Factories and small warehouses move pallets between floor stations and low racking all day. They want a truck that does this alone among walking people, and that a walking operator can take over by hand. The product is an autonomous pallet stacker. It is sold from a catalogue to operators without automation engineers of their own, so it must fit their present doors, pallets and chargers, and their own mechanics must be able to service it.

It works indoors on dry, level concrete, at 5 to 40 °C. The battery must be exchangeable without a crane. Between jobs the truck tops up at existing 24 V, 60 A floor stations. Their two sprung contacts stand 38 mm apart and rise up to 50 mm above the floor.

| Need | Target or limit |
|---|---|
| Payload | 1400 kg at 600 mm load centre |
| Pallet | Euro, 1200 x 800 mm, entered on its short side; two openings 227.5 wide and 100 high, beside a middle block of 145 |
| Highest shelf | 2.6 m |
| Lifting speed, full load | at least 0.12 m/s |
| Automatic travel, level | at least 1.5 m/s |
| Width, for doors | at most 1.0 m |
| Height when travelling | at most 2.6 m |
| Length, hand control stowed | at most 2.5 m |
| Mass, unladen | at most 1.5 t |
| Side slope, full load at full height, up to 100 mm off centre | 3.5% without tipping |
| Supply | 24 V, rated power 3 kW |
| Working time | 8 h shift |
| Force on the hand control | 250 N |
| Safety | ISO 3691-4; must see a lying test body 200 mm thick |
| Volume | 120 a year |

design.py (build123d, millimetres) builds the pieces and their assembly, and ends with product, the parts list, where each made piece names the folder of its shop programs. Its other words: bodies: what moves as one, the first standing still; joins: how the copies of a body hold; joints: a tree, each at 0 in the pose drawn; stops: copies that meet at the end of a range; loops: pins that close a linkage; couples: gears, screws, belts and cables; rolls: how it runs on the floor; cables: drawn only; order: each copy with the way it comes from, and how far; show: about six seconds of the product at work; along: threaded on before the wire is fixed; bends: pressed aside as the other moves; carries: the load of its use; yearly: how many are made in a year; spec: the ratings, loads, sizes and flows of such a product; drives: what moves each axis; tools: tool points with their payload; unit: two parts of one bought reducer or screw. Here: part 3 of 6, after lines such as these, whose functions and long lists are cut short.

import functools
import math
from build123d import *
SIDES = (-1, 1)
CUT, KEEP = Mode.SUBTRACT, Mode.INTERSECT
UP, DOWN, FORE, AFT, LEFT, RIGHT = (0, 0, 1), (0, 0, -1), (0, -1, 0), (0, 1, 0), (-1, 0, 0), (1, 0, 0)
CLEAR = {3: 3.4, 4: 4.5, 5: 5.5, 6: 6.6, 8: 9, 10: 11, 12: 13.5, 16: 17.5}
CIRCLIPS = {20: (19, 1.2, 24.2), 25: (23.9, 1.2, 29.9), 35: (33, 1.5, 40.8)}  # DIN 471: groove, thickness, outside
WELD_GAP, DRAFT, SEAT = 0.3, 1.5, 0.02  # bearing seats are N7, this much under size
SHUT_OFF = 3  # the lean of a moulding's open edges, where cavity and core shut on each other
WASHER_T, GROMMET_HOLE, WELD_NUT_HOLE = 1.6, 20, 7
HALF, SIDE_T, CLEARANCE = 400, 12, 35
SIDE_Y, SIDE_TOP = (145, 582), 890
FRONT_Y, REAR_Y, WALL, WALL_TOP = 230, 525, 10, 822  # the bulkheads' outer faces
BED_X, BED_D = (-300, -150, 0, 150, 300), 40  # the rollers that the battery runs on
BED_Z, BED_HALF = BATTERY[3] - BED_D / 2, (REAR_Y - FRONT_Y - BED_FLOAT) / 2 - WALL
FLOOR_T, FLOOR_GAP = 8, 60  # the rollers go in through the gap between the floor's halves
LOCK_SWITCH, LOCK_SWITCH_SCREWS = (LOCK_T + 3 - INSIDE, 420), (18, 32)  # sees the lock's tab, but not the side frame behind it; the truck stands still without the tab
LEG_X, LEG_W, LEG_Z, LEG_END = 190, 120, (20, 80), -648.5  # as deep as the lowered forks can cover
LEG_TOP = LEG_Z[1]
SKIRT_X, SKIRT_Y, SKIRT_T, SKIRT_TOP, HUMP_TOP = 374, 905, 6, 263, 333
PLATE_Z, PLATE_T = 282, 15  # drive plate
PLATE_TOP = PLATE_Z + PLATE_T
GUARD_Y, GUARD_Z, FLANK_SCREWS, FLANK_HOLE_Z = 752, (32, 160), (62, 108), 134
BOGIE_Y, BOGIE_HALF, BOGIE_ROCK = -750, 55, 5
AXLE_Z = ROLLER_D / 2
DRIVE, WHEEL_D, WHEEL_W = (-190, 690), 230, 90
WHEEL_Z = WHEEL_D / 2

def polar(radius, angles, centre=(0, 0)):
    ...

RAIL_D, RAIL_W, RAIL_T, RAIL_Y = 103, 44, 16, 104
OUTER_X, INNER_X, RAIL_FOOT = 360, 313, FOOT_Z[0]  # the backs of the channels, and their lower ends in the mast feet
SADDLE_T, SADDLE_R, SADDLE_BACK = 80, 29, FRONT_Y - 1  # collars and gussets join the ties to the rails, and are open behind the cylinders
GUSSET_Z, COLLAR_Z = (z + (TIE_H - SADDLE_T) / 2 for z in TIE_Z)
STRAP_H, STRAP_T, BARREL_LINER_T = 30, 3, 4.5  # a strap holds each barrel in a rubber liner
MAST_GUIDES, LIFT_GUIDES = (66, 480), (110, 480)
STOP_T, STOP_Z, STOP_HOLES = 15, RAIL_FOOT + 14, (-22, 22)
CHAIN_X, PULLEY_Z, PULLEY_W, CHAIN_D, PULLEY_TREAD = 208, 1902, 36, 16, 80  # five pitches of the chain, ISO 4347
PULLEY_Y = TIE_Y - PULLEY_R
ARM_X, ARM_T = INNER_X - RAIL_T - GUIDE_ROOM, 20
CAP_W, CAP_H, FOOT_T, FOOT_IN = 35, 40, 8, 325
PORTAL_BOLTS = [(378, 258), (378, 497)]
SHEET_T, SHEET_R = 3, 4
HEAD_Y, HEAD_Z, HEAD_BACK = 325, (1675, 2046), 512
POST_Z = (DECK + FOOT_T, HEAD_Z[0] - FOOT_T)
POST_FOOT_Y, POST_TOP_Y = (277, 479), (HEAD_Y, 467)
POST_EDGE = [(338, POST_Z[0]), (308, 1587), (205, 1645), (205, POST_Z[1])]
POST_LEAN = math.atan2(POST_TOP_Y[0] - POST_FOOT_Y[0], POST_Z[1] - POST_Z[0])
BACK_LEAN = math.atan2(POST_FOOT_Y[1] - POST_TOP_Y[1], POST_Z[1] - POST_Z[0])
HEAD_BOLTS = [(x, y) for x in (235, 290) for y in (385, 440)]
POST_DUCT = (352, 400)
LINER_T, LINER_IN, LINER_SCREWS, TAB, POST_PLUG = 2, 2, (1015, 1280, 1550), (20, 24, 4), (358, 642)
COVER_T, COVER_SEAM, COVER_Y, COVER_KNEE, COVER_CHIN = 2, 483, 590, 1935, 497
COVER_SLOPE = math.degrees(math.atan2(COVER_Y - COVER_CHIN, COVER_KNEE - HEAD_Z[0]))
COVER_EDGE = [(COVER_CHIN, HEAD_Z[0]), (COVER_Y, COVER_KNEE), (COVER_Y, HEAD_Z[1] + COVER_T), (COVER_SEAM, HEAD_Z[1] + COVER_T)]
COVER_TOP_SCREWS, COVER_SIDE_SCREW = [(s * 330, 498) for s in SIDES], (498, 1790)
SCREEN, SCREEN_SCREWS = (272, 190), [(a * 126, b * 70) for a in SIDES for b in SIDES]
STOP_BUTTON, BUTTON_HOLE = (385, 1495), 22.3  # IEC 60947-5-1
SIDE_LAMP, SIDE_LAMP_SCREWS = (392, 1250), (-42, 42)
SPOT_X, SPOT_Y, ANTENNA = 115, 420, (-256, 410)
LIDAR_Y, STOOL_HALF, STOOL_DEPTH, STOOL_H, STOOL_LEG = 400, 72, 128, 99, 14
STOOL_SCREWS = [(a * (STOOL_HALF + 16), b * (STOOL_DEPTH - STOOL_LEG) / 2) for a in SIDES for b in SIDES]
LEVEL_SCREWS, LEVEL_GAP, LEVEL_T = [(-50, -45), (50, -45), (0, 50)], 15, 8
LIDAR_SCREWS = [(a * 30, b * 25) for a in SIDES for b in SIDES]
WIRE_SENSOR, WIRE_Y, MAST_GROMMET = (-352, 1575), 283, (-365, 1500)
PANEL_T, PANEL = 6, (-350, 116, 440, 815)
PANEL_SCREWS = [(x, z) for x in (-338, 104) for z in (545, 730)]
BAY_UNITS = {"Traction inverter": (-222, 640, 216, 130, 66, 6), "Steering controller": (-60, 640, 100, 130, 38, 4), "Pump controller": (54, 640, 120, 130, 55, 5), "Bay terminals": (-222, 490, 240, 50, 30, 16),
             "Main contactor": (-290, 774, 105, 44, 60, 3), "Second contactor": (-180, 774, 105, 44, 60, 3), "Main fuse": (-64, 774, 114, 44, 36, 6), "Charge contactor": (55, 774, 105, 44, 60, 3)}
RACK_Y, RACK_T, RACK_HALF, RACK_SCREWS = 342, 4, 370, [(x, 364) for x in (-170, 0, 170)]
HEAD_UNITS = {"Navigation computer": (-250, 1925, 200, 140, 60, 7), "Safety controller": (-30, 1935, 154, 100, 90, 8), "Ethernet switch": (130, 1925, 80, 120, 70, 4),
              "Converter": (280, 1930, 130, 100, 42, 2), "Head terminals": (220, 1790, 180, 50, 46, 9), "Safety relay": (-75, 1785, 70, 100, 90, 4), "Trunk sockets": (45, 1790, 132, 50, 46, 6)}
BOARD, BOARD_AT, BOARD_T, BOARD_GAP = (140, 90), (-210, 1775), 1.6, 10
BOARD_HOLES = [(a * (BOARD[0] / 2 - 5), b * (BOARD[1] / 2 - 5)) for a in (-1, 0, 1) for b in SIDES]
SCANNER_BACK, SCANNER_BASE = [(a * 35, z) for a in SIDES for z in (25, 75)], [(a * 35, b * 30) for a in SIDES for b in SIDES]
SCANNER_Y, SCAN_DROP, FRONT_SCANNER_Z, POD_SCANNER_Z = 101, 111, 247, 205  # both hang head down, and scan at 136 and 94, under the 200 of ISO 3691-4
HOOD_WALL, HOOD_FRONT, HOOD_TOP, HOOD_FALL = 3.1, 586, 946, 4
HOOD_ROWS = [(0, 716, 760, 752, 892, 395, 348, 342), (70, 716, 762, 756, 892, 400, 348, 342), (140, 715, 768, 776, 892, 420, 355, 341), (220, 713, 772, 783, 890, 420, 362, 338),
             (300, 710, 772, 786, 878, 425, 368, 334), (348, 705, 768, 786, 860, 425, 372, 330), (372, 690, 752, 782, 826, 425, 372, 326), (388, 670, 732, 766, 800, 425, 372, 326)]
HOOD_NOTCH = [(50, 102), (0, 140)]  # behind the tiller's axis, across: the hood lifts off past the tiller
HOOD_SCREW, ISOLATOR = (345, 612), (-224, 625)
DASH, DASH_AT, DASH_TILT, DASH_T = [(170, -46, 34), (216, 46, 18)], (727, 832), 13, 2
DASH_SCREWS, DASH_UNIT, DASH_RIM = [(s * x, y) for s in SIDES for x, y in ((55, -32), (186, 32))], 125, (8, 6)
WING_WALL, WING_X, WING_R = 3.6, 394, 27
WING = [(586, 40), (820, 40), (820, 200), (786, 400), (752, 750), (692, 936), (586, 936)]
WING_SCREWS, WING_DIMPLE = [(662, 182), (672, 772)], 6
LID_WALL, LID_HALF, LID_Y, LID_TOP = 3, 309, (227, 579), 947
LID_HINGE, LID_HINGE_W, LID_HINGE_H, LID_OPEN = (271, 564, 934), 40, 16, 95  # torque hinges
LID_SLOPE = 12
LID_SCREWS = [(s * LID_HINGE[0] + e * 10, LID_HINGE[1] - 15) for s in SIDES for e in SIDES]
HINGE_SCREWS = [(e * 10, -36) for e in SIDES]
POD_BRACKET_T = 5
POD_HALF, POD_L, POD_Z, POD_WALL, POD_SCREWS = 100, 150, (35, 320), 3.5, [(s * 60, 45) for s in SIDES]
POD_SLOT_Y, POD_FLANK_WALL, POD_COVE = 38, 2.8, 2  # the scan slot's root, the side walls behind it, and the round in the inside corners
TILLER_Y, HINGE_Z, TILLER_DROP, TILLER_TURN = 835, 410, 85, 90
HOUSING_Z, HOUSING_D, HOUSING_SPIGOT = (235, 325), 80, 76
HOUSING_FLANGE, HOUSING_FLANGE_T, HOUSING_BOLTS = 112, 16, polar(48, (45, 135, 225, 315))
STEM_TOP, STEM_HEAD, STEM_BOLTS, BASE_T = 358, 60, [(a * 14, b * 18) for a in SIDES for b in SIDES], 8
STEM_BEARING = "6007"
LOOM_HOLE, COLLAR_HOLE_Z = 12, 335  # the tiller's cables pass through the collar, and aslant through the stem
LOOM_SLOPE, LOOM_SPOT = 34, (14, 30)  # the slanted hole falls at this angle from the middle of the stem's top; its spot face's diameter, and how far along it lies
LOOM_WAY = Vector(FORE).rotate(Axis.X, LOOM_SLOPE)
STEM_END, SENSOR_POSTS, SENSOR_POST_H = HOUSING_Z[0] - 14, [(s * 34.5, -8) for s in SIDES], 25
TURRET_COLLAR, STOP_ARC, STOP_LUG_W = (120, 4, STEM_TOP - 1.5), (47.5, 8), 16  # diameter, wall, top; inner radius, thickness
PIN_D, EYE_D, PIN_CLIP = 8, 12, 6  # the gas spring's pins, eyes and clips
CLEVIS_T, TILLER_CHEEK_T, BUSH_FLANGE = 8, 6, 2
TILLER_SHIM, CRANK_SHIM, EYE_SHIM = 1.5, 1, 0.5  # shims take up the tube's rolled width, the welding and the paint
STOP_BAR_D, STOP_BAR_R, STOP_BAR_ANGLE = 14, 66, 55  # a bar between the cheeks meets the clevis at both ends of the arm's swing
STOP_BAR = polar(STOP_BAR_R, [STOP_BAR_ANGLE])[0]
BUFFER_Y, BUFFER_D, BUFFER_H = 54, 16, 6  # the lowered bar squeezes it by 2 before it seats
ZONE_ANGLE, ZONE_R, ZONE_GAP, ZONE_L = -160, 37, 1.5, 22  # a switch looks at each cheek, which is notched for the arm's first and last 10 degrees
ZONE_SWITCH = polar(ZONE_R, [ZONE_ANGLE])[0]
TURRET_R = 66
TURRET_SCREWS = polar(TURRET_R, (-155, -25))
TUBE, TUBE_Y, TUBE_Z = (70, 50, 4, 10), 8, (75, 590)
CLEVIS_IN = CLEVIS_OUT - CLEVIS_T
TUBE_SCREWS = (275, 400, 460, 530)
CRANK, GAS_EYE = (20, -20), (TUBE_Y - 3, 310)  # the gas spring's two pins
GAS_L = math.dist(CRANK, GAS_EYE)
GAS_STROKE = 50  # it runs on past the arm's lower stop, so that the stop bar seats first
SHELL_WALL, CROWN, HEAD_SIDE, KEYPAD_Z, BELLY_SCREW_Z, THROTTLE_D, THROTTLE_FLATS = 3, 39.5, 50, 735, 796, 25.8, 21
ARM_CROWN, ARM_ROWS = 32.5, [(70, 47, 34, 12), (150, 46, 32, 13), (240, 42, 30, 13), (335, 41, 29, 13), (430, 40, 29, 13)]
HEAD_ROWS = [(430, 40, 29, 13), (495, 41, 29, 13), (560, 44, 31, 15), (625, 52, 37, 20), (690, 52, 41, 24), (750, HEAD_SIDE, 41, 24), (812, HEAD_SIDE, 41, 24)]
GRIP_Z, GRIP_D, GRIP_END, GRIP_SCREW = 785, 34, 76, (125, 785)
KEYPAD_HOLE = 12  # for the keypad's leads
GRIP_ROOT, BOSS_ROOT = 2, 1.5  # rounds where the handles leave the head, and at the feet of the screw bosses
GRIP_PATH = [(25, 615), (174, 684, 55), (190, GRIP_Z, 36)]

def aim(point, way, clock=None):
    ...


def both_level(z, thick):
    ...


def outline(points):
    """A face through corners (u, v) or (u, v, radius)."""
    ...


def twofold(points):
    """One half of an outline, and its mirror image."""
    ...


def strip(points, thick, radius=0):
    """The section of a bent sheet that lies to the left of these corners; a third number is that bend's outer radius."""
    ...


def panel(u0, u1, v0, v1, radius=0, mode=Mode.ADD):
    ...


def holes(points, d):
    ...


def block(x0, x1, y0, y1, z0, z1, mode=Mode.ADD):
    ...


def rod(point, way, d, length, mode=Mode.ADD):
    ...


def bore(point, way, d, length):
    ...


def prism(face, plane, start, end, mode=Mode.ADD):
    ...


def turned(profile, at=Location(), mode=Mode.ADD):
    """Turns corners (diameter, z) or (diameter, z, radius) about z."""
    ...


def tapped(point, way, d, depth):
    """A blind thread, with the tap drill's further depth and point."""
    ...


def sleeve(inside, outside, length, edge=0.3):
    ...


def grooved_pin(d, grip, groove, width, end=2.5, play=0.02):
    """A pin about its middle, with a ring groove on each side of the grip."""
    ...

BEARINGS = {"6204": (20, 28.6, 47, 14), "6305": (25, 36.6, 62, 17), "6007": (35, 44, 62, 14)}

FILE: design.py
def make_pallet_sensor():
    with BuildPart() as part:
        block(-22, 22, -18, 18, 0, 22)
        rod((0, 0, 0), DOWN, 14, 10)
        for s in SIDES:
            bore((s * 16, 0, 0), UP, CLEAR[4], 22)
    return part.part


# ---------------------------------------------------------------- portal

def make_deck_cap():
    with BuildPart() as part:
        block(HALF - CAP_W, HALF, *SIDE_Y, 0, CAP_H)
        for x, y in PORTAL_BOLTS:
            bore((x, y, 0), UP, CLEAR[10], CAP_H)
    return part.part


def make_post_foot():
    with BuildPart() as part:
        with BuildSketch():
            panel(FOOT_IN, HALF, FRONT_Y + WALL, SIDE_Y[1], 5)
            holes(PORTAL_BOLTS, CLEAR[10])
            panel(POST_DUCT[0] - 10, POST_DUCT[0] + 10, POST_DUCT[1] - 40, POST_DUCT[1] + 40, 9, CUT)
        extrude(amount=FOOT_T)
    return part.part


def post_room(wall, back=0):
    """The taper of a post, seen from the side, less its front and back walls."""
    front = wall / math.cos(POST_LEAN)
    return outline([(POST_FOOT_Y[0] + front, POST_Z[0]), (POST_FOOT_Y[1] - back, POST_Z[0]), (POST_TOP_Y[1] - back, POST_Z[1]), (POST_TOP_Y[0] + front, POST_Z[1])])


def on_post(x, z):
    """A place on a post's front face; z points out of it."""
    return aim((x, POST_FOOT_Y[0] + (z - POST_Z[0]) * math.tan(POST_LEAN), z), (0, -math.cos(POST_LEAN), math.sin(POST_LEAN)), RIGHT)


def post_body(wall):
    with BuildPart() as part:
        prism(post_room(wall), Plane.YZ, 150, HALF - wall)
        fillet(part.edges().group_by(Axis.X)[-1].sort_by(Axis.Y)[0], SHEET_R + SHEET_T - wall)
    return part.part


@functools.cache
def make_right_post():
    with BuildPart() as part:
        add(post_body(0))
        add(post_body(SHEET_T), mode=CUT)
        prism(outline([*POST_EDGE, (HALF + 5, POST_Z[1]), (HALF + 5, POST_Z[0])]), Plane.XZ, -200, -600, KEEP)
        bore((HALF, *STOP_BUTTON), LEFT, BUTTON_HOLE, SHEET_T)
        bore((HALF, *SIDE_LAMP), LEFT, 8, SHEET_T)
        for y in SIDE_LAMP_SCREWS:
            bore((HALF, SIDE_LAMP[0] + y, SIDE_LAMP[1]), LEFT, 3, SHEET_T)
        place = on_post(-MAST_GROMMET[0], MAST_GROMMET[1])
        bore(place.position, -Plane(place).z_dir, 20, 2 * SHEET_T)
    return part.part


def make_left_post():
    with BuildPart() as part:
        add(mirror(make_right_post(), Plane.YZ, Mode.PRIVATE))
        for x in (-20, 20):
            place = on_post(WIRE_SENSOR[0] + x, WIRE_SENSOR[1])
            bore(place.position, -Plane(place).z_dir, 3, 2 * SHEET_T)
    return part.part


def liner_seats(side):
    """A place for each screw on a liner's face; z points out of it, and x away from the wall that the screw's tab is welded to."""
    (x0, z0), (x1, z1) = POST_EDGE[:2]
    out, seats = Vector(side * (z0 - z1), 0, x1 - x0).normalized(), []
    for z in LINER_SCREWS:
        for foot, lean, way in ((POST_FOOT_Y[0], POST_LEAN, 1), (POST_FOOT_Y[1], BACK_LEAN, -1)):
            wall = Vector(side * (x0 + LINER_IN + (z - z0) * (x1 - x0) / (z1 - z0)), foot + way * ((z - z0) * math.tan(lean) + SHEET_T / math.cos(lean)), z)
            away = Vector(0, way * math.cos(lean), -math.sin(lean))
            seats.append(aim(wall, out, away - out * away.dot(out)) * Pos(TAB[0] / 2, 0, 0))
    return seats


def make_liner_tab():
    with BuildPart() as part:
        with BuildSketch():
            Rectangle(*TAB[:2])
            holes([(0, 0)], 4)
        extrude(amount=TAB[2])
    return part.part


@functools.cache
def make_right_post_liner():
    """Comes off, to reach stop button and cables."""
    with BuildPart() as part:
        prism(strip([(x + LINER_IN, z) for x, z in POST_EDGE[::-1]], LINER_T, 3), Plane.XZ, -200, -600)
        prism(post_room(SHEET_T + 0.5, SHEET_T + 0.5), Plane.YZ, 150, HALF, KEEP)
        block(150, HALF, 200, 600, POST_Z[0] + 0.5, POST_Z[1] - 0.5, KEEP)
        for seat in liner_seats(1):
            bore(seat.position, -Plane(seat).z_dir, CLEAR[4], LINER_T)
    return part.part


def make_left_post_liner():
    with BuildPart() as part:
        add(mirror(make_right_post_liner(), Plane.YZ, Mode.PRIVATE))
    return part.part


def make_post_back():
    """Closes the post toward the tiller; its foot is at y = 0."""
    with BuildPart() as part:
        with BuildSketch():
            add(outline([(x, z - POST_Z[0]) for x, z in [*POST_EDGE, (HALF - SHEET_T, POST_Z[1]), (HALF - SHEET_T, POST_Z[0])]]))
            holes([POST_PLUG], GROMMET_HOLE)
        extrude(amount=SHEET_T)
    return part.part


def post_duct(side, mode=CUT):
    panel(side * (POST_DUCT[0] - 36), side * (POST_DUCT[0] + 32), POST_DUCT[1] - 42, POST_DUCT[1] + 42, 10, mode)


def make_post_top():
    with BuildPart() as part:
        with BuildSketch():
            panel(POST_EDGE[-1][0], HALF, *POST_TOP_Y, 5)
            holes(HEAD_BOLTS, 8)
            post_duct(1)
        extrude(amount=HEAD_Z[0] - POST_Z[1])
    return part.part


def make_head_shell():
    (low, top), half = HEAD_Z, HALF - SHEET_T
    with BuildPart() as part:
        prism(strip([(HEAD_BACK, top), (HEAD_Y, top), (HEAD_Y, low), (COVER_CHIN - 5, low)], SHEET_T, SHEET_R), Plane.YZ, -half, half)
        with BuildSketch(Plane.XY.offset(low)):
            for s in SIDES:
                post_duct(s, Mode.ADD)
        extrude(amount=SHEET_T, mode=CUT)
        for (x, y), d in [*[((s * x, y), CLEAR[8]) for s in SIDES for x, y in HEAD_BOLTS], *[((s * SPOT_X, SPOT_Y), 16.5) for s in SIDES], *[(p, CLEAR[4]) for p in RACK_SCREWS]]:
            bore((x, y, low), UP, d, SHEET_T)
        for (x, y), d in [(ANTENNA, 16.5), ((0, LIDAR_Y), 20), *[((x, LIDAR_Y + y), WELD_NUT_HOLE) for x, y in STOOL_SCREWS], *[(p, WELD_NUT_HOLE) for p in COVER_TOP_SCREWS]]:
            bore((x, y, top), DOWN, d, SHEET_T)
    return part.part


def make_head_side():
    low, top = HEAD_Z
    with BuildPart() as part:
        with BuildSketch():
            add(outline([(HEAD_Y, low, 7), (COVER_CHIN - 5, low), (HEAD_BACK, low + 60), (HEAD_BACK, top), (HEAD_Y, top, 7)]))
            holes([COVER_SIDE_SCREW], WELD_NUT_HOLE)
        extrude(amount=SHEET_T)
    return part.part


SCREEN_PLACE = Pos(0, COVER_Y, COVER_KNEE) * Rot(-90 - COVER_SLOPE, 0, 0) * Pos(0, 118, 0)


def make_head_cover():
    with BuildPart() as part:
        prism(strip(COVER_EDGE, COVER_T, 3), Plane.YZ, -HALF, HALF)
        with BuildSketch(Plane(SCREEN_PLACE)):
            RectangleRounded(SCREEN[0] - 39, SCREEN[1] - 29, 3)
            with Locations(*SCREEN_SCREWS):
                Circle(CLEAR[4] / 2)
        extrude(amount=-COVER_T, mode=CUT)
        for x, y in COVER_TOP_SCREWS:
            bore((x, y, HEAD_Z[1]), UP, CLEAR[5], COVER_T)
    return part.part


def make_cover_cheek():
    with BuildPart() as part:
        with BuildSketch():
            add(outline([(COVER_SEAM, HEAD_Z[0]), COVER_EDGE[0], (*COVER_EDGE[1], 5), (*COVER_EDGE[2], 5), COVER_EDGE[3]]))
            holes([COVER_SIDE_SCREW], CLEAR[5])
        extrude(amount=COVER_T)
    return part.part


def make_screen():
    with BuildPart() as part:
        with BuildSketch():
            RectangleRounded(*SCREEN, 6)
        extrude(amount=10)
        block(-108, 108, -68, 68, 9, 10, CUT)
        block(20 - SCREEN[0] / 2, SCREEN[0] / 2 - 20, 15 - SCREEN[1] / 2, SCREEN[1] / 2 - 15, -30, 0)
        fillet(part.edges().filter_by(Axis.Z).group_by(Axis.Z)[0], 4)
        for x, y in SCREEN_SCREWS:
            bore((x, y, 0), UP, 4, 8)
    return part.part


def make_rack():
    floor = HEAD_Z[0] + SHEET_T
    with BuildPart() as part:
        prism(strip([(RACK_Y - RACK_T, HEAD_Z[1] - 20), (RACK_Y - RACK_T, floor), (RACK_Y + 34, floor)], RACK_T, SHEET_R), Plane.YZ, -RACK_HALF, RACK_HALF)
        for s in SIDES:
            block(s * 200, s * HALF, 0, 600, floor, floor + 30, CUT)
        for x, y in RACK_SCREWS:
            bore((x, y, floor), UP, 4, RACK_T)
        for x, z in unit_screws(HEAD_UNITS):
            bore((x, RACK_Y, z), FORE, 4, RACK_T)
        for x, z in BOARD_HOLES:
            bore((BOARD_AT[0] + x, RACK_Y, BOARD_AT[1] + z), FORE, 3, RACK_T)
    return part.part

def make_stool():
    wide, leg = STOOL_DEPTH / 2, STOOL_DEPTH / 2 - STOOL_LEG
    with BuildPart() as part:
        prism(strip(twofold([(STOOL_HALF + 25, SHEET_T), (STOOL_HALF, SHEET_T), (STOOL_HALF, STOOL_H)]), SHEET_T, SHEET_R), Plane.XZ, -wide, wide)
        prism(outline(twofold([(leg, -1), (leg, STOOL_H - 18, 6)])), Plane.YZ, -HALF, HALF, CUT)
        for x, y in STOOL_SCREWS:
            bore((x, y, 0), UP, CLEAR[5], SHEET_T)
        for x, y in LEVEL_SCREWS:
            bore((x, y, STOOL_H), DOWN, CLEAR[6], SHEET_T)
    return part.part


def make_level_plate():
    with BuildPart() as part:
        with BuildSketch():
            RectangleRounded(122, 126, 14)
            holes(LEVEL_SCREWS, 6)
            holes(LIDAR_SCREWS, CLEAR[5])
        extrude(amount=LEVEL_T)
    return part.part


def make_lidar():
    with BuildPart() as part:
        with BuildSketch():
            RectangleRounded(106, 106, 30)
        extrude(amount=80)
        chamfer(part.edges().group_by(Axis.Z)[-1], 12)
        turned([(0, 80), (24, 80), (24, 130), (90, 130), (90, 134), (80, 138), (0, 138)])
        for x in (-16, 16):
            rod((x, 50, 45), AFT, 15, 38)  # M12 plugs
        for x, y in LIDAR_SCREWS:
            tapped((x, y, 0), UP, 5, 10)
    return part.part


def make_lidar_window():
    with BuildPart() as part:
        turned([(24.2, 80), (68, 80), (74, 130), (24.2, 130)])
    return part.part


def make_antenna():
    with BuildPart() as part:
        turned([(8, -14), (16, -14), (16, 0), (64, 0), (58, 82, 6), (0, 82), (0, 0), (8, 0)])
    return part.part


def make_spot_lamp():
    """Hangs from z = 0."""
    with BuildPart() as part:
        turned([(0, 14), (16, 14), (16, 0), (36, 0), (36, -26), (26, -26), (26, -40), (140, -46, 14), (136, -111, 50), (0, -111)])
    return part.part


def make_side_lamp():
    with BuildPart() as part:
        with BuildSketch():
            RectangleRounded(104, 20, 9)
            holes([(y, 0) for y in SIDE_LAMP_SCREWS], CLEAR[3])
        extrude(amount=4)
        with BuildSketch(Plane.XY.offset(4)):
            RectangleRounded(70, 20, 9)
        extrude(amount=10)
        fillet(part.edges().group_by(Axis.Z)[-1], 7)
        turned([(0, 0), (30, 0), (30, 18, 12), (0, 18)])
    return part.part


def make_stop_button():
    with BuildPart() as part:
        turned([(0, -28), (22, -28), (22, 0), (60, 0), (58, 8), (36, 24), (18.2, 24), (18.2, 8), (0, 8)])
    return part.part


def make_stop_knob():
    with BuildPart() as part:
        turned([(0, 14), (18, 14), (18, 30), (38, 30), (38, 44, 8), (0, 44)])
    return part.part


def make_wire_sensor():
    with BuildPart() as part:
        block(-26, 26, -22, 22, 0, 5)
        block(-14, 14, -22, 22, 5, 48)
        fillet(part.edges().filter_by(Axis.X).group_by(Axis.Z)[-1], 12)
        rod((0, 20, 37), AFT, 8, 12)
        for x in (-20, 20):
            bore((x, 0, 0), UP, CLEAR[3], 5)
    return part.part


# ---------------------------------------------------------------- electrics

def unit_screws(units):
    return [(x + s * (wide / 2 - 10), z + s * (high / 2 + 7)) for x, z, wide, high, *_ in units.values() for s in SIDES]


def make_unit(name):
    """A case on its mounting flange, with terminals along its front."""
    _, _, wide, high, deep, count = (BAY_UNITS | HEAD_UNITS)[name]
    with BuildPart() as part:
        with BuildSketch():
            RectangleRounded(wide, high + 28, 4)
            holes([(-s * (wide / 2 - 10), s * (high / 2 + 7)) for s in SIDES], CLEAR[4])
        extrude(amount=3)
        with BuildSketch(Plane.XY.offset(3)):
            RectangleRounded(wide, high, 5)
        extrude(amount=deep - 13)
        for k in range(count):
            rod((wide * ((k + 0.5) / count - 0.5), high / 2 - 18, deep - 10), UP, min(14, wide / count - 3), 10)
        if high > 110:
            for k in range(wide // 12):
                x = wide * ((k + 0.5) / (wide // 12) - 0.5)
                block(x - 1.5, x + 1.5, 8 - high / 2, high / 2 - 42, deep - 10, deep - 2)
    return part.part


def make_controller_panel():
    with BuildPart() as part:
        with BuildSketch():
            panel(*PANEL, 5)
            holes(PANEL_SCREWS, CLEAR[6])
            holes(unit_screws(BAY_UNITS), 4)
        extrude(amount=PANEL_T)
    return part.part


def make_interface_board():
    with BuildPart() as part:
        with BuildSketch():
            Rectangle(*BOARD)
            holes(BOARD_HOLES, 3.2)
        extrude(amount=BOARD_T)
    return part.part


def make_scanner():
    """Stands on z = 0 and looks toward -y."""
    with BuildPart() as part:
        block(-51, 51, -50, 50, 0, 92)
        fillet(part.edges().filter_by(Axis.Z).group_by(Axis.Y)[0], 26)
        turned([(0, 92), (70, 92), (70, 130), (94, 130), (94, 152, 8), (0, 152)])
        for x, y in SCANNER_BASE:
            tapped((x, y, 0), UP, 5, 12)
        for x, z in SCANNER_BACK:
            tapped((x, 50, z), FORE, 5, 12)
    return part.part


def make_scanner_window():
    with BuildPart() as part:
        turned([(70.2, 92), (76, 92), (92, 130), (70.2, 130)])
    return part.part


def make_isolator():
    with BuildPart() as part:
        block(-28, 28, -26, 26, -62, -HOOD_WALL)
        turned([(0, -HOOD_WALL), (22, -HOOD_WALL), (22, 12), (12, 12), (12, -2), (0, -2)])
        for s in SIDES:
            rod((s * 16, 0, -62), DOWN, 7, 10)
    return part.part


def make_isolator_knob():
    with BuildPart() as part:
        turned([(0, 1), (12, 1), (12, 12), (21, 12), (21, 24), (44, 30), (44, 42, 5), (0, 42)])
    return part.part


# ---------------------------------------------------------------- covers

def hood_top(y):
    return HOOD_TOP - (y - 560) * math.tan(math.radians(HOOD_FALL))


def on_hood_top(x, y):
    """A place on the outside of the hood's flat top, over this point of its inside."""
    return Pos(x, y, hood_top(y)) * Rot(-HOOD_FALL, 0, 0) * Pos(0, 0, HOOD_WALL)


HOOD_NET = [[Vector(x, y, z) for y, z in [*[(y, hood_top(y)) for y in (570, 620, brow - 35, brow)], (brow + 12, 885), ((brow + chest) / 2 + 8, 800), (chest, 690), (waist, 560), (waist, cove),
                                          (waist + 2, heel), ((waist + lip) / 2, (heel + toe) / 2), (lip - 2, toe), (lip, 300), (lip, 250)]]
            for x, brow, chest, waist, lip, cove, heel, toe in [*[(-r[0], *r[1:]) for r in HOOD_ROWS[:0:-1]], *HOOD_ROWS]]


def drawn_to(points, t):
    """The point at t, 0 to 1, of the cubic B-spline that these corners pull into shape."""
    corners, k = [2 * points[0] - points[1], *points, 2 * points[-1] - points[-2]], min(int(t * (len(points) - 1)), len(points) - 2)
    u = t * (len(points) - 1) - k
    weights = ((1 - u) ** 3, 3 * u**3 - 6 * u * u + 4, -3 * u**3 + 3 * u * u + 3 * u + 1, u**3)
    return Vector(*(sum(w * c / 6 for w, c in zip(weights, column)) for column in zip(*corners[k:k + 4])))


@functools.cache
def hood_section(u, lift):
    """The hood's outline at one place across it, lifted off its inside."""
    rows = [[drawn_to(column, min(max(u + e, 0), 1)) for column in zip(*HOOD_NET)] for e in (-1e-4, 0, 1e-4)]
    points = []
    for v in (k / 26 for k in range(27)):
        normal = (drawn_to(rows[2], v) - drawn_to(rows[0], v)).cross(drawn_to(rows[1], min(v + 1e-4, 1)) - drawn_to(rows[1], max(v - 1e-4, 0))).normalized()
        points.append(drawn_to(rows[1], v) + Vector(0, normal.Y, normal.Z) * (lift / (1 - normal.X**2)))
    corner = Vector(points[0].X, points[0].Y, points[-1].Z)
    return Wire([Edge.make_spline(points, parameters=list(range(27))), Edge.make_line(points[-1], corner), Edge.make_line(corner, points[0])])


@functools.cache
def hood_body(lift):
    return Solid.make_loft([hood_section(k / 28, lift) for k in range(29)])


DASH_PLACE = Pos(0, *DASH_AT) * Rot(DASH_TILT - 90, 0, 0) * Rot(0, 0, 180)


def dish(face, way, depth, radius, from_floor=False):
    """A hollow with walls at 45 degrees and a rounded floor edge, from its rim or from its floor."""
    with BuildPart() as part:
        extrude(face, depth, way, taper=-45 if from_floor else 45)
        fillet(part.faces().sort_by(Axis((0, 0, 0), way))[0 if from_floor else -1].edges(), radius)
    return part.part


def dash_face(grow):
    return Face(outline(twofold(DASH)).outer_wire().offset_2d(grow))


def hood_form(wall):
    """The hood's outside with the dash sunk into it, or its inside if the wall is 0."""
    under = HOOD_WALL - wall
    pocket = dish(DASH_PLACE * Pos(0, 0, -under) * dash_face(4 + under * math.tan(math.radians(22.5))), Plane(DASH_PLACE).z_dir, 32, 8 + under, True)
    with BuildPart() as part:
        add(hood_body(wall))
        add(pocket, mode=CUT)
        fillet(part.edges(Select.NEW), 8 + wall)
    return part.part


def hood_holes():
    """Place, diameter: each is drilled along its z."""
    return [*[(on_hood_top(s * HOOD_SCREW[0], HOOD_SCREW[1]), 7) for s in SIDES], (on_hood_top(*ISOLATOR), BUTTON_HOLE),
            *[(DASH_PLACE * Pos(x, y), CLEAR[4]) for x, y in DASH_SCREWS], *[(DASH_PLACE * Pos(s * DASH_UNIT, 0), 18) for s in SIDES]]


def make_hood():
    with BuildPart() as part:
        add(hood_form(HOOD_WALL))
        block(-SKIRT_X, SKIRT_X, HOOD_FRONT, 1000, SKIRT_TOP + 2, 1000, KEEP)
        add(hood_form(0), mode=CUT)
        add([place * Solid.make_cylinder(d / 2, 24, Plane((0, 0, -12))) for place, d in hood_holes()], mode=CUT)
        for y, d in HOOD_NOTCH:
            bore((0, TILLER_Y + y, SKIRT_TOP), UP, d, HINGE_Z - SKIRT_TOP)
    return part.part


def make_dash():
    with BuildPart() as part:
        with BuildSketch():
            add(outline(twofold(DASH)))
            holes(DASH_SCREWS, CLEAR[4])
            holes([(s * DASH_UNIT, 0) for s in SIDES], 16.2)
        extrude(amount=DASH_T)
    return part.part


def make_dash_rim():
    with BuildPart() as part:
        with BuildSketch():
            add(outline(twofold(DASH)))
            add(dash_face(-DASH_RIM[0]), mode=CUT)
        extrude(amount=DASH_RIM[1])
    return part.part


def make_key_switch():
    with BuildPart() as part:
        turned([(0, -24), (16, -24), (16, 0), (40, 0), (36, 8), (0, 8)])
        block(-3, 3, -13, 13, 8, 24)
    return part.part


def make_gauge():
    with BuildPart() as part:
        turned([(0, -24), (16, -24), (16, 0), (51, 0), (51, 8, 2), (42, 8), (42, 6), (0, 6)])
    return part.part


def wing_body(wall, depth):
    """Sketched in y and z, with its flat face at z = wall."""
    radii = (32, 32, 900, 1200, 700, 40, 32)
    plan = outline([(y, z, r) for (y, z), r in zip(WING, radii)])
    with BuildPart() as part:
        prism(Face(plan.outer_wire().offset_2d(wall)) if wall else plan, Plane.XY, -40, wall)
        fillet(part.edges().group_by(Axis.Z)[-1], WING_R + wall)
        block(0, 1000, 0, 1000, -depth, -100, CUT)
        inset = wall * math.tan(math.radians(22.5))
        for (y, z), (fore, aft, high) in zip(WING_SCREWS, ((30, 72, 27), (19, 19, 19))):
            with BuildSketch(Plane.XY.offset(wall)):
                panel(y - fore + inset, y + aft - inset, z - high + inset, z + high - inset, 14 - inset)
            extrude(amount=-WING_DIMPLE, taper=45, mode=CUT)
    return part.part


@functools.cache
def make_right_wing():
    depth = WING_X - SKIRT_X - 1
    with BuildPart() as part:
        add(wing_body(WING_WALL, depth))
        add(wing_body(0, depth + 2), mode=CUT)
        for y, z in WING_SCREWS:
            bore((y, z, -WING_DIMPLE), UP, 7, WING_WALL)
        bore((GUARD_Y, FLANK_HOLE_Z, 0), UP, 10, WING_WALL)
    return part.part


def make_left_wing():
    with BuildPart() as part:
        add(mirror(make_right_wing(), Plane.YZ, Mode.PRIVATE))
    return part.part


DESK = Plane((0, LID_Y[0], 846), RIGHT, (0, -math.sin(math.radians(LID_SLOPE)), math.cos(math.radians(LID_SLOPE))))


def lid_body(wall, below=0):
    """Two shoulders with a sloping desk between them, which has a tray and a pen groove."""
    grow = wall + below * math.tan(math.radians(5))
    with BuildPart() as trough:
        with BuildSketch(DESK.offset(wall)):
            panel(0.84 * wall - 235, 235 - 0.84 * wall, -100, 500)
        extrude(amount=160, taper=-10)
    with BuildPart() as part:
        with BuildSketch(Plane.XY.offset(WALL_TOP - below)):
            panel(-LID_HALF - grow, LID_HALF + grow, LID_Y[0] - grow, LID_Y[1] + 30 + grow)
        extrude(amount=LID_TOP + wall - WALL_TOP + below, taper=5)
        add(trough.part, mode=CUT)
        coves = [e for e in part.edges() if abs(DESK.to_local_coords(e.center()).Z - wall) < 0.01 and abs(e.center().X) > 100]
        fillet(coves, 11 - wall)
        in_cove = lambda e: e.length > 300 and 100 < abs(e.center().X) < 260 and DESK.to_local_coords(e.center()).Z < 20
        fillet([e for e in part.edges() if e.center().Z > WALL_TOP + 1 and not in_cove(e)], 7 + wall)
        for u0, u1, v0, v1, deep in ((-190, 190, 130, 310, 12), (-90, 90, 50, 86, 7)):
            with BuildSketch(DESK.offset(wall), mode=Mode.PRIVATE) as rim:
                inset = wall * math.tan(math.radians(22.5))
                panel(u0 + inset, u1 - inset, v0 + inset, v1 - inset, min(60, (v1 - v0) / 2 - 2) - inset)
            add(dish(rim.sketch.face(), -DESK.z_dir, deep, 12 - wall), mode=CUT)
        desk = part.faces().filter_by(lambda f: len(f.inner_wires()) == 2)[0]
        fillet([edge for wire in desk.inner_wires() for edge in wire.edges()], 5 + wall)
    return part.part


def make_lid():
    """Trimmed open at the back, where it swings."""
    with BuildPart() as part:
        add(lid_body(LID_WALL, -0.1))
        add(lid_body(0, 2), mode=CUT)
        block(-HALF, HALF, LID_Y[1], 700, 0, 1000, CUT)
        for x, y in LID_SCREWS:
            bore((x, y, LID_TOP), UP, 7, LID_WALL)
    return part.part


def make_hinge_base():
    """About the hinge's axis, which is x."""
    h = LID_HINGE_W / 2
    with BuildPart() as part:
        block(-h, h, -44, 2, -LID_HINGE_H, 4 - LID_HINGE_H)
        block(-h, h, -2, 2, -LID_HINGE_H, 0)
        rod((-h, 0, 0), RIGHT, 14, 2 * h)
        bore((-h / 2 - 0.1, 0, 0), RIGHT, 14.2, h + 0.2)
        rod((-h, 0, 0), RIGHT, 6, 2 * h)
        for x, y in HINGE_SCREWS:
            bore((x, y, -LID_HINGE_H), UP, CLEAR[5], 4)
    return part.part


def make_hinge_leaf():
    h, top = LID_HINGE_W / 2, LID_TOP - LID_HINGE[2]
    with BuildPart() as part:
        block(-h, h, -24, 0, 7.2, top)
        block(-h / 2, h / 2, -6, 0, 0, top)
        rod((-h / 2, 0, 0), RIGHT, 14, h)
        with Locations(Rot(LID_OPEN, 0, 0)):  # the tail that stops it open
            block(-h / 2, h / 2, 2, 5, -10.5, -4)
        bore((-h, 0, 0), RIGHT, 6.04, 2 * h)
        for x, y in LID_SCREWS[2:]:
            bore((x - LID_HINGE[0], y - LID_HINGE[1], top), DOWN, 6, top - 7.2)
    return part.part


def pod_body(wall):
    """The pod's outside, or the room inside its wall; all its faces close in toward the nose."""
    lean = math.tan(math.radians(DRAFT))
    back, nose, half, (low, top) = -wall, POD_L - wall, POD_HALF - wall, (POD_Z[0] + wall, POD_Z[1] - wall)
    flank = [(half - back * lean, back), (half - nose * lean, nose, 80 - wall)]
    if wall:  # beside the scan slot the inside leans further
        half, knee = POD_HALF - POD_FLANK_WALL, POD_SLOT_Y - 2
        flank = [(half - back * lean, back), (half - knee * lean, knee, 150), (half - knee * lean - (nose - knee) * math.tan(math.radians(SHUT_OFF)), nose, 80 - wall)]
    with BuildPart() as part:
        prism(outline(twofold(flank)), Plane.XY, 0, SIDE_TOP)
        prism(outline([(-10, low - 10 * lean), (200, low + 200 * lean), (200, top - 200 * lean), (-10, top + 10 * lean)]), Plane.YZ, -HALF, HALF, KEEP)
        chamfer(part.faces().sort_by(Axis.Z)[-1].edges().filter_by(lambda e: e.center().Y > 1), 22 - 0.6 * wall)
        fillet(part.faces().sort_by(Axis.Z)[0].edges().filter_by(lambda e: e.center().Y > 1), 12 - wall)
        if wall:
            bevel = part.faces().filter_by(lambda f: 0.5 < f.normal_at().Z < 0.9)
            fillet([e for e in bevel.edges() if sum(e in f.edges() for f in bevel) == 1 and e.center().Y > 0], POD_COVE)
        else:
            plane = POD_SCANNER_Z - SCAN_DROP
            prism(outline([(POD_SLOT_Y, plane - 12), (160, plane - 15), (160, plane + 15), (POD_SLOT_Y, plane + 12)]), Plane.YZ, -HALF, HALF, CUT)  # the scan plane
            bore((0, POD_L, POD_SCANNER_Z - 62), FORE, 26, 12)  # shows the scanner's lamps
    return part.part


POD_TOP = Pos(0, 0, POD_Z[1]) * Rot(-DRAFT, 0, 0)


def make_pod():
    with BuildPart() as part:
        add(pod_body(0))
        add(pod_body(POD_WALL), mode=CUT)
        for x, y in POD_SCREWS:
            bore((POD_TOP * Pos(x, y)).position, -Plane(POD_TOP).z_dir, CLEAR[5], 2 * POD_WALL)
    return part.part


def make_pod_bracket():
    top = POD_Z[1] - POD_WALL
    with BuildPart() as part:
        prism(strip([(62, top - 62 * math.tan(math.radians(DRAFT))), (0, top), (0, POD_SCANNER_Z - 90)], POD_BRACKET_T, POD_BRACKET_T), Plane.YZ, -74, 74)
        for x, y in POD_SCREWS:
            bore((POD_TOP * Pos(x, y)).position, -Plane(POD_TOP).z_dir, 5, 2 * POD_BRACKET_T)
        for x, z in SCANNER_BACK:
            bore((x, 0, POD_SCANNER_Z - z), AFT, CLEAR[5], POD_BRACKET_T)
        bore((0, 0, POD_SCANNER_Z + 25), AFT, GROMMET_HOLE, POD_BRACKET_T)
    return part.part


# ---------------------------------------------------------------- tiller

def make_tiller_housing():
    (low, top), d, wide = HOUSING_Z, BEARINGS[STEM_BEARING][2] - SEAT, BEARINGS[STEM_BEARING][3]
    seat = PLATE_Z - HOUSING_FLANGE_T
    with BuildPart() as part:
        turned([(d + 1, low), (HOUSING_D - 1, low), (HOUSING_D, low + 0.5), (HOUSING_D, seat), (HOUSING_FLANGE, seat), (HOUSING_FLANGE, PLATE_Z), (HOUSING_SPIGOT, PLATE_Z), (HOUSING_SPIGOT, top - 1),
                (HOUSING_SPIGOT - 2, top), (d + 1, top), (d, top - 0.5), (d, top - wide), (50, top - wide), (50, low + wide), (d, low + wide), (d, low + 0.5)])
        for x, y in HOUSING_BOLTS:
            bore((x, y, PLATE_Z), DOWN, CLEAR[8], HOUSING_FLANGE_T)
        for x, y in SENSOR_POSTS:
            tapped((x, y, low), UP, 5, 12)
    return part.part


def make_tiller_stem():
    (low, top), shaft = HOUSING_Z, BEARINGS[STEM_BEARING][0]
    (groove, thick, _), d = CIRCLIPS[shaft], shaft - 0.01
    with BuildPart() as part:
        turned([(0, STEM_END), (d - 2, STEM_END), (d, STEM_END + 1), (d, low - thick - 0.2), (groove, low - thick - 0.2), (groove, low - 0.1), (d, low - 0.1), (d, top), (d + 7, top), (d + 7, top + 3), (STEM_HEAD, top + 3),
                (STEM_HEAD, STEM_TOP - 0.5), (STEM_HEAD - 1, STEM_TOP), (0, STEM_TOP)])
        bore(Vector(0, 0, STEM_TOP) - LOOM_WAY * LOOM_HOLE, LOOM_WAY, LOOM_HOLE, STEM_HEAD)
        bore(Vector(0, 0, STEM_TOP) + LOOM_WAY * LOOM_SPOT[1], LOOM_WAY, LOOM_SPOT[0], STEM_HEAD / 2)
        for x, y in STEM_BOLTS:
            tapped((x, y, STEM_TOP), DOWN, 8, 15)
    return part.part


def make_turret_collar():
    d, wall, top = TURRET_COLLAR
    with BuildPart() as part:
        turned([(d - 2 * wall, 0), (d, 0), (d, top - PLATE_TOP), (d - 2 * wall, top - PLATE_TOP)])
        bore((0, -d / 2, COLLAR_HOLE_Z - PLATE_TOP), AFT, GROMMET_HOLE, 2 * wall)
    return part.part


def make_stop_arc():
    """Lies in the collar; the turret's lug meets its ends."""
    d, wall, _ = TURRET_COLLAR
    with BuildPart() as part:
        with BuildSketch():
            Circle(d / 2 - wall)
            Circle(STOP_ARC[0], mode=CUT)
            panel(-d, d, -d, STOP_LUG_W / 2, mode=CUT)
        extrude(amount=STOP_ARC[1])
    return part.part


def make_stop_lug():
    with BuildPart() as part:
        block(-STOP_LUG_W / 2, STOP_LUG_W / 2, -54, -39, -10, 0)
    return part.part


def make_sensor_magnet():
    with BuildPart() as part:
        rod((0, 0, 0), UP, 12, 3)
    return part.part


def make_stem_spacer():
    shaft, _, _, wide = BEARINGS[STEM_BEARING]
    return sleeve(shaft + 0.2, shaft + 7, HOUSING_Z[1] - HOUSING_Z[0] - 2 * wide)


def make_tiller_sensor():
    with BuildPart() as part:
        with BuildSketch():
            add(outline([(-43, -18, 8), (43, -18, 8), (43, 2, 6), (0, 24, 20), (-43, 2, 6)]))
            holes(SENSOR_POSTS, CLEAR[5])
        extrude(amount=-4)
        rod((0, 0, -14), UP, 34, 20)
    return part.part


def make_turret_base():
    with BuildPart() as part:
        with BuildSketch():
            Circle(TURRET_R - SHELL_WALL - 0.2)
            holes(STEM_BOLTS, CLEAR[8])
            holes([(0, BUFFER_Y)], 5)
            panel(-6.5, 6.5, -11, 12, 6, CUT)
        extrude(amount=BASE_T)
        for x, y in TURRET_SCREWS:
            tapped(Vector(x, y) * (1 - SHELL_WALL / TURRET_R) + (0, 0, BASE_T / 2 + 0.5), (-x, -y, 0), 4, 9)
    return part.part


def stop_seat(angle, side):
    """The ends of the face on which the stop bar seats, at this angle about the hinge."""
    aside = Vector(polar(STOP_BAR_D / 2, [angle + side * 90])[0])
    return [tuple(Vector(polar(STOP_BAR_R + reach, [angle])[0]) + aside)[:2] for reach in (-9, 5)]


def make_clevis():
    foot, (lowered, toe), (upright, horn) = STEM_TOP + BASE_T - HINGE_Z, stop_seat(STOP_BAR_ANGLE - TILLER_DROP, -1), stop_seat(STOP_BAR_ANGLE, 1)
    with BuildPart() as part:
        with BuildSketch():
            add(outline([(-26, foot), (toe[0], foot), toe, (*lowered, 2), (*upright, 2), horn, (6, 66, 12), (-17, 17, 15), (-45, -5, 8), (-45, -24, 8)]))
            holes([(0, 0)], 12)
            holes([CRANK], PIN_D)
            holes([ZONE_SWITCH], 8)
        extrude(amount=CLEVIS_T)
    return part.part


def make_stop_bar():
    """Welded into both cheeks."""
    half = TUBE[0] / 2 + TILLER_CHEEK_T - 2
    with BuildPart() as part:
        rod((0, 0, -half), UP, STOP_BAR_D, 2 * half)
    return part.part


def make_stop_buffer():
    with BuildPart() as part:
        turned([(0, -6), (5, -6), (5, 0), (BUFFER_D, 0), (BUFFER_D, BUFFER_H, 2), (0, BUFFER_H)])
    return part.part


def make_zone_switch():
    with BuildPart() as part:
        rod((0, 0, 0), DOWN, 8, ZONE_L)
    return part.part


def make_tiller_cheek():
    """Its ear carries the stop bar; the crank pin passes through its slot without touching."""
    reach, start, (y, z) = math.hypot(*CRANK), math.degrees(math.atan2(CRANK[1], CRANK[0])), STOP_BAR
    with BuildPart() as part:
        with BuildSketch():
            Circle(41)
            add(outline([(-24, 30), (36, 0), (y + 12, z + 6, 12), (TUBE_Y + 18, TUBE_Z[0] + 2), (TUBE_Y + 13, 140, 6), (TUBE_Y - 13, 140, 6)]))
            holes([(0, 0)], 15)
            holes([STOP_BAR], STOP_BAR_D)
            SlotArc(Edge.make_circle(reach, start_angle=start - 4, end_angle=start + TILLER_DROP + 4), PIN_D + 2, mode=CUT)
            holes(polar(ZONE_R + 2, (ZONE_ANGLE, ZONE_ANGLE + TILLER_DROP)), 14)
        extrude(amount=TILLER_CHEEK_T)
    return part.part


def make_tiller_tube():
    wide, deep, wall, corner = TUBE
    with BuildPart() as part:
        with BuildSketch(Plane.XY.offset(TUBE_Z[0])):
            RectangleRounded(wide, deep, corner)
            RectangleRounded(wide - 2 * wall, deep - 2 * wall, corner - wall, mode=CUT)
        extrude(amount=TUBE_Z[1] - TUBE_Z[0])
        bore((-wide, GAS_EYE[0] - TUBE_Y, GAS_EYE[1]), RIGHT, PIN_D, 2 * wide)
        for z in TUBE_SCREWS:
            bore((0, deep, z), FORE, 4, 2 * deep)
    return part.part


def make_tiller_bush():
    with BuildPart() as part:
        turned([(12, -BUSH_FLANGE), (22, -BUSH_FLANGE), (22, 0), (15.04, 0), (15.04, 5.4), (14.4, 6), (12, 6)])
    return part.part


def make_tiller_pin():
    return grooved_pin(12, TUBE[0] + 2 * (TILLER_CHEEK_T + TILLER_SHIM) + 0.4, 9, 1.15, play=0.08)


def make_crank_pin():
    return grooved_pin(PIN_D, TUBE[0] + 2 * (TILLER_CHEEK_T + CRANK_SHIM) + 0.6, PIN_CLIP, 0.8, 1.5, 0.05)


def make_eye_pin():
    return grooved_pin(PIN_D, TUBE[0] + 2 * EYE_SHIM + 0.6, PIN_CLIP, 0.8, 1.2, 0.05)


def gas_sleeve(length):
    """Pressed into an eye of the gas spring, which it centres; its funnels lead the pin in."""
    half = [(PIN_D, length / 2 - 0.8), (PIN_D + 1.6, length / 2), (EYE_D - 0.6, length / 2), (EYE_D + 0.04, length / 2 - 0.6)]
    with BuildPart() as part:
        turned([*half, *[(d, -z) for d, z in reversed(half)]])
    return part.part


def make_crank_sleeve():
    return gas_sleeve(2 * CLEVIS_IN - 1.8)


def make_eye_sleeve():
    return gas_sleeve(TUBE[0] - 2 * TUBE[2] - 2)


def make_gas_tube():
    """Its eye is at the origin, and it points down."""
    floor = GAS_STROKE - 100
    with BuildPart() as part:
        turned([(0, -8), (12, -8), (22, -16), (22, -160), (10.1, -160), (10.1, floor), (0, floor)])
        rod((-8, 0, 0), RIGHT, 20, 16)
        bore((-8, 0, 0), RIGHT, EYE_D, 16)
    return part.part


def make_gas_rod():
    with BuildPart() as part:
        rod((0, 0, 8), UP, 10, GAS_L - 107)
        rod((-6, 0, 0), RIGHT, 20, 12)
        bore((-6, 0, 0), RIGHT, EYE_D, 12)
    return part.part


def half_shell(rows, crown, wall):
    """Half of the arm's cover, from its parting at y = 0, through rows of z, half width, depth and corner radius. With a wall: the room inside, which ends flush with both leaning ends."""
    lean, past = math.tan(math.radians(DRAFT)), 3 * bool(wall)
    rows = [(rows[0][0] - past, *rows[0][1:]), *rows[1:-1], (rows[-1][0] + past, *rows[-1][1:])]
    with BuildPart() as part:
        for z, half, deep, corner in rows:
            with BuildSketch(Plane.XY.offset(z)):
                add(outline(twofold([(half - wall, -bool(wall)), (half - wall - deep * lean, deep - wall, corner - wall)])))
        loft()
        low, top, rake = rows[0][0] + past + 0.1, rows[-1][0] - past - 0.1, math.tan(math.radians(SHUT_OFF))
        prism(outline([(-2, low - 2 * rake), (crown - wall, low + (crown - wall) * rake), (crown - wall, top - (crown - wall) * rake), (-2, top + 2 * rake)]), Plane.YZ, -HALF, HALF, KEEP)
    return part.part


def stud(x, z, y0, y1, d, mode=Mode.ADD):
    """A drafted boss or pin along y, d across at y0 and wider toward y1."""
    turned([(0, 0), (d, 0), (d + 2 * abs(y1 - y0) * math.tan(math.radians(DRAFT)), abs(y1 - y0)), (0, abs(y1 - y0))], aim((x, y0, z), (0, y1 - y0, 0)), mode)


def tube_seats(heights, wall):
    """Outside, a recess for each screw's head; inside, a pad that lies on the tube, with the screw's hole."""
    for z in heights:
        stud(0, z, TUBE[1] / 2 + (0 if wall else SHELL_WALL), 45, 15 if wall else 11, CUT)
        if wall:
            rod((0, 0, z), AFT, CLEAR[4], TUBE[1] / 2 + SHELL_WALL)


def arm_form(wall):
    with BuildPart() as part:
        add(half_shell(ARM_ROWS, ARM_CROWN, wall))
        tube_seats(TUBE_SCREWS[:2], wall)
    return part.part


def make_arm_shell():
    with BuildPart() as part:
        add(arm_form(0))
        add(arm_form(SHELL_WALL), mode=CUT)
    return part.part


def grip(side, wall):
    """Half of one looped handle."""
    end = (GRIP_END - 3 * bool(wall), GRIP_Z)
    corners = [Vector(side * x, -1, z) for x, z in [*[p[:2] for p in GRIP_PATH], end]]
    path = Wire.make_polygon(corners, close=False)
    for corner, (*_, radius) in zip(corners[1:], GRIP_PATH[1:]):
        path = path.fillet_2d(radius, [path.vertices().sort_by_distance(corner)[0]])
    with BuildPart() as part:
        with BuildSketch(Plane(corners[0], x_dir=AFT, z_dir=corners[1] - corners[0])):
            Circle(GRIP_D / 2 - wall)
        sweep(path=path)
        prism(outline([(side * 10, -30), (side * (end[0] + 0.1), -30), (side * (end[0] + 0.1), 0), (side * (end[0] + (3 if wall else 1)), 30), (side * 10, 30)]), Plane.XY, GRIP_Z - 30, GRIP_Z + 30, CUT)
        block(-HALF, HALF, -30, -0.5 * bool(wall), 0, 1000, CUT)
    return part.part


def throttle_seat(side):
    """Half of the hole for a throttle's hub; its floor lies on the hub's flat, and it ends just outside the wall."""
    inner, outer, floor = HEAD_SIDE - 10, HEAD_SIDE + SHELL_WALL, THROTTLE_FLATS / 2 + 0.05
    plan = [(inner, -0.5), (outer + (floor + 0.5) * math.tan(math.radians(SHUT_OFF)), -0.5), (outer, floor), (inner, floor)]
    with BuildPart() as part:
        rod((0, 0, GRIP_Z), (side, 0, 0), THROTTLE_D + 0.1, GRIP_END)
        prism(outline([(side * x, y) for x, y in plan]), Plane.XY, GRIP_Z - THROTTLE_D, GRIP_Z + THROTTLE_D, KEEP)
    return part.part


def head_form(wall, front):
    """The outside of a head shell with its two handles, or the room inside it."""
    x, z = GRIP_SCREW
    with BuildPart() as part:
        add([half_shell(HEAD_ROWS, CROWN, wall), *[grip(s, wall) for s in SIDES]])
        arches = part.edges().filter_by(lambda e: e.center().Y > GRIP_D / 4 and e.length < 2 * GRIP_D and e.bounding_box().size.X < GRIP_D / 4)
        fillet(arches.filter_by_position(Axis.Z, GRIP_PATH[0][1], GRIP_PATH[0][1] + GRIP_D), GRIP_ROOT + wall)  # the handles' roots
        tube_seats(TUBE_SCREWS[2:], wall)
        for s in SIDES:
            if wall:
                stud(s * x, z, 0, GRIP_D, 13.6 if front else 8.5, CUT)
                fillet(part.edges(Select.LAST).filter_by(lambda e: e.center().Y > GRIP_D / 4 and e.bounding_box().size.Y < GRIP_D / 4), BOSS_ROOT)
                stud(s * x, z, *((3, -0.5, CLEAR[4]) if front else (12, -0.5, 3)))
                add(throttle_seat(s))
            elif front:
                stud(s * x, z, 3, GRIP_D, 8.6, CUT)
        if front and wall:
            for z, d in [*[(KEYPAD_Z + s * 30, 3.3) for s in SIDES], (KEYPAD_Z, KEYPAD_HOLE), (BELLY_SCREW_Z, CLEAR[4])]:
                if d < 4:
                    stud(0, z, CROWN - 9, CROWN, 8, CUT)
                rod((0, 0, z), AFT, d, CROWN)
    return part.part


def head_shell(front):
    with BuildPart() as part:
        add(head_form(0, front))
        add(head_form(SHELL_WALL, front), mode=CUT)
    return part.part


def make_front_shell():
    return head_shell(True)


def make_rear_shell():
    return head_shell(False)


def turret_form(wall):
    """The dome over the hinge, open for the arm; or the room inside it."""
    low, lean = STEM_TOP - HINGE_Z, math.tan(math.radians(DRAFT))
    d = 2 * (TURRET_R - wall)
    with BuildPart() as part:
        turned([(0, low - bool(wall)), (d, low - bool(wall)), (d, low + 2), (d - 2 * (50 - low) * lean, 50 - wall, 24 - wall), (0, 50 - wall)])
        if not wall:
            with BuildSketch(Plane.XY.offset(low - 1)):
                panel(-47, 47, -43, 2 * TURRET_R, 16)
            extrude(amount=110, taper=-DRAFT, mode=CUT)
    return part.part


def make_turret_cover():
    with BuildPart() as part:
        add(turret_form(0))
        add(turret_form(SHELL_WALL), mode=CUT)
        for x, y in TURRET_SCREWS:
            bore((x, y, STEM_TOP + BASE_T / 2 + 0.5 - HINGE_Z), (-x, -y, 0), CLEAR[4], 2 * SHELL_WALL)
    return part.part


def make_throttle_hub():
    """Its ends lie between the head's shells, which hold it by two flats; the wing turns on its collar."""
    wide = GRIP_END - HEAD_SIDE - 1.3
    with BuildPart() as part:
        turned([(0, -8), (30, -8), (30, -4.5), (THROTTLE_D, -4.5), (THROTTLE_D, 0), (32, 0), (32, wide), (THROTTLE_D, wide), (THROTTLE_D, wide + 10), (0, wide + 10)])
        for s in SIDES:
            block(s * THROTTLE_FLATS / 2, s * THROTTLE_D, -THROTTLE_D, THROTTLE_D, -4.5, 0, CUT)
    return part.part

def make_throttle_wing():
    with BuildPart() as part:
        with BuildSketch():
            add(outline([(-36, 0, 8), (0, -30, 24), (36, 0, 8), (0, 30, 24)]))
            holes([(0, 0)], 32.1)
        extrude(amount=24.2)
        fillet(part.edges().group_by(Axis.Z)[-1].filter_by(lambda e: e.center().length > 0 and max(abs(v.X) + abs(v.Y) for v in e.vertices()) > 18), 2)
    return part.part


def make_belly_switch():
    with BuildPart() as part:
        with BuildSketch():
            RectangleRounded(96, 78, 22)
        extrude(amount=18)
        fillet(part.edges().group_by(Axis.Z)[-1], 14)
        block(-20, 20, SHELL_WALL - CROWN, CROWN - SHELL_WALL - 0.2, -24, 0)
        tapped((0, SHELL_WALL - CROWN, BELLY_SCREW_Z - HEAD_ROWS[-1][0]), AFT, 4, 12)
    return part.part


def make_keypad():
    with BuildPart() as part:
        with BuildSketch():
            RectangleRounded(46, 76, 8)
            holes([(0, -30), (0, 30)], CLEAR[4])
        extrude(amount=5)
        for x, y in ((-11, 12), (11, 12), (-11, -12), (11, -12)):
            rod((x, y, 5), UP, 16, 3)
    return part.part


# ---------------------------------------------------------------- where the copies stand, the left (-x) ones first

HERE, FLIP = [Location()], Rot(180, 0, 0)
UNIT, HUB = Pos(*DRIVE, 0), aim((*DRIVE, WHEEL_Z), RIGHT)
STEM, HINGE = Pos(0, TILLER_Y, 0), Pos(0, TILLER_Y, HINGE_Z)
ARM = HINGE * Pos(0, TUBE_Y, 0)
SHELLS = [ARM * Rot(0, 0, 180), ARM]
GAS_WAY = (0, GAS_EYE[0] - CRANK[0], GAS_EYE[1] - CRANK[1])
BOGIES = [(s * LEG_X, BOGIE_Y, AXLE_Z) for s in SIDES]
PULLEYS = [(s * CHAIN_X, PULLEY_Y, PULLEY_Z) for s in SIDES]
STUBS = [aim((s * x, RAIL_Y, z), (s, 0, 0)) for x, heights in ((INNER_X, MAST_GUIDES), (ARM_X, LIFT_GUIDES)) for s in SIDES for z in heights]
STOPS = [aim((s * (INNER_X - RAIL_T), RAIL_Y, STOP_Z), (-s, 0, 0), (0, -s, 0)) for s in SIDES]
BED = [aim((x, FRONT_Y + WALL + BED_HALF, BED_Z), AFT) for x in BED_X]
LOCK_PLACE, STRAPS = Pos(*LOCK_SWITCH, LEG_TOP + FLOOR_T), both_level(COLLAR_Z + (SADDLE_T - STRAP_H) / 2, STRAP_H)
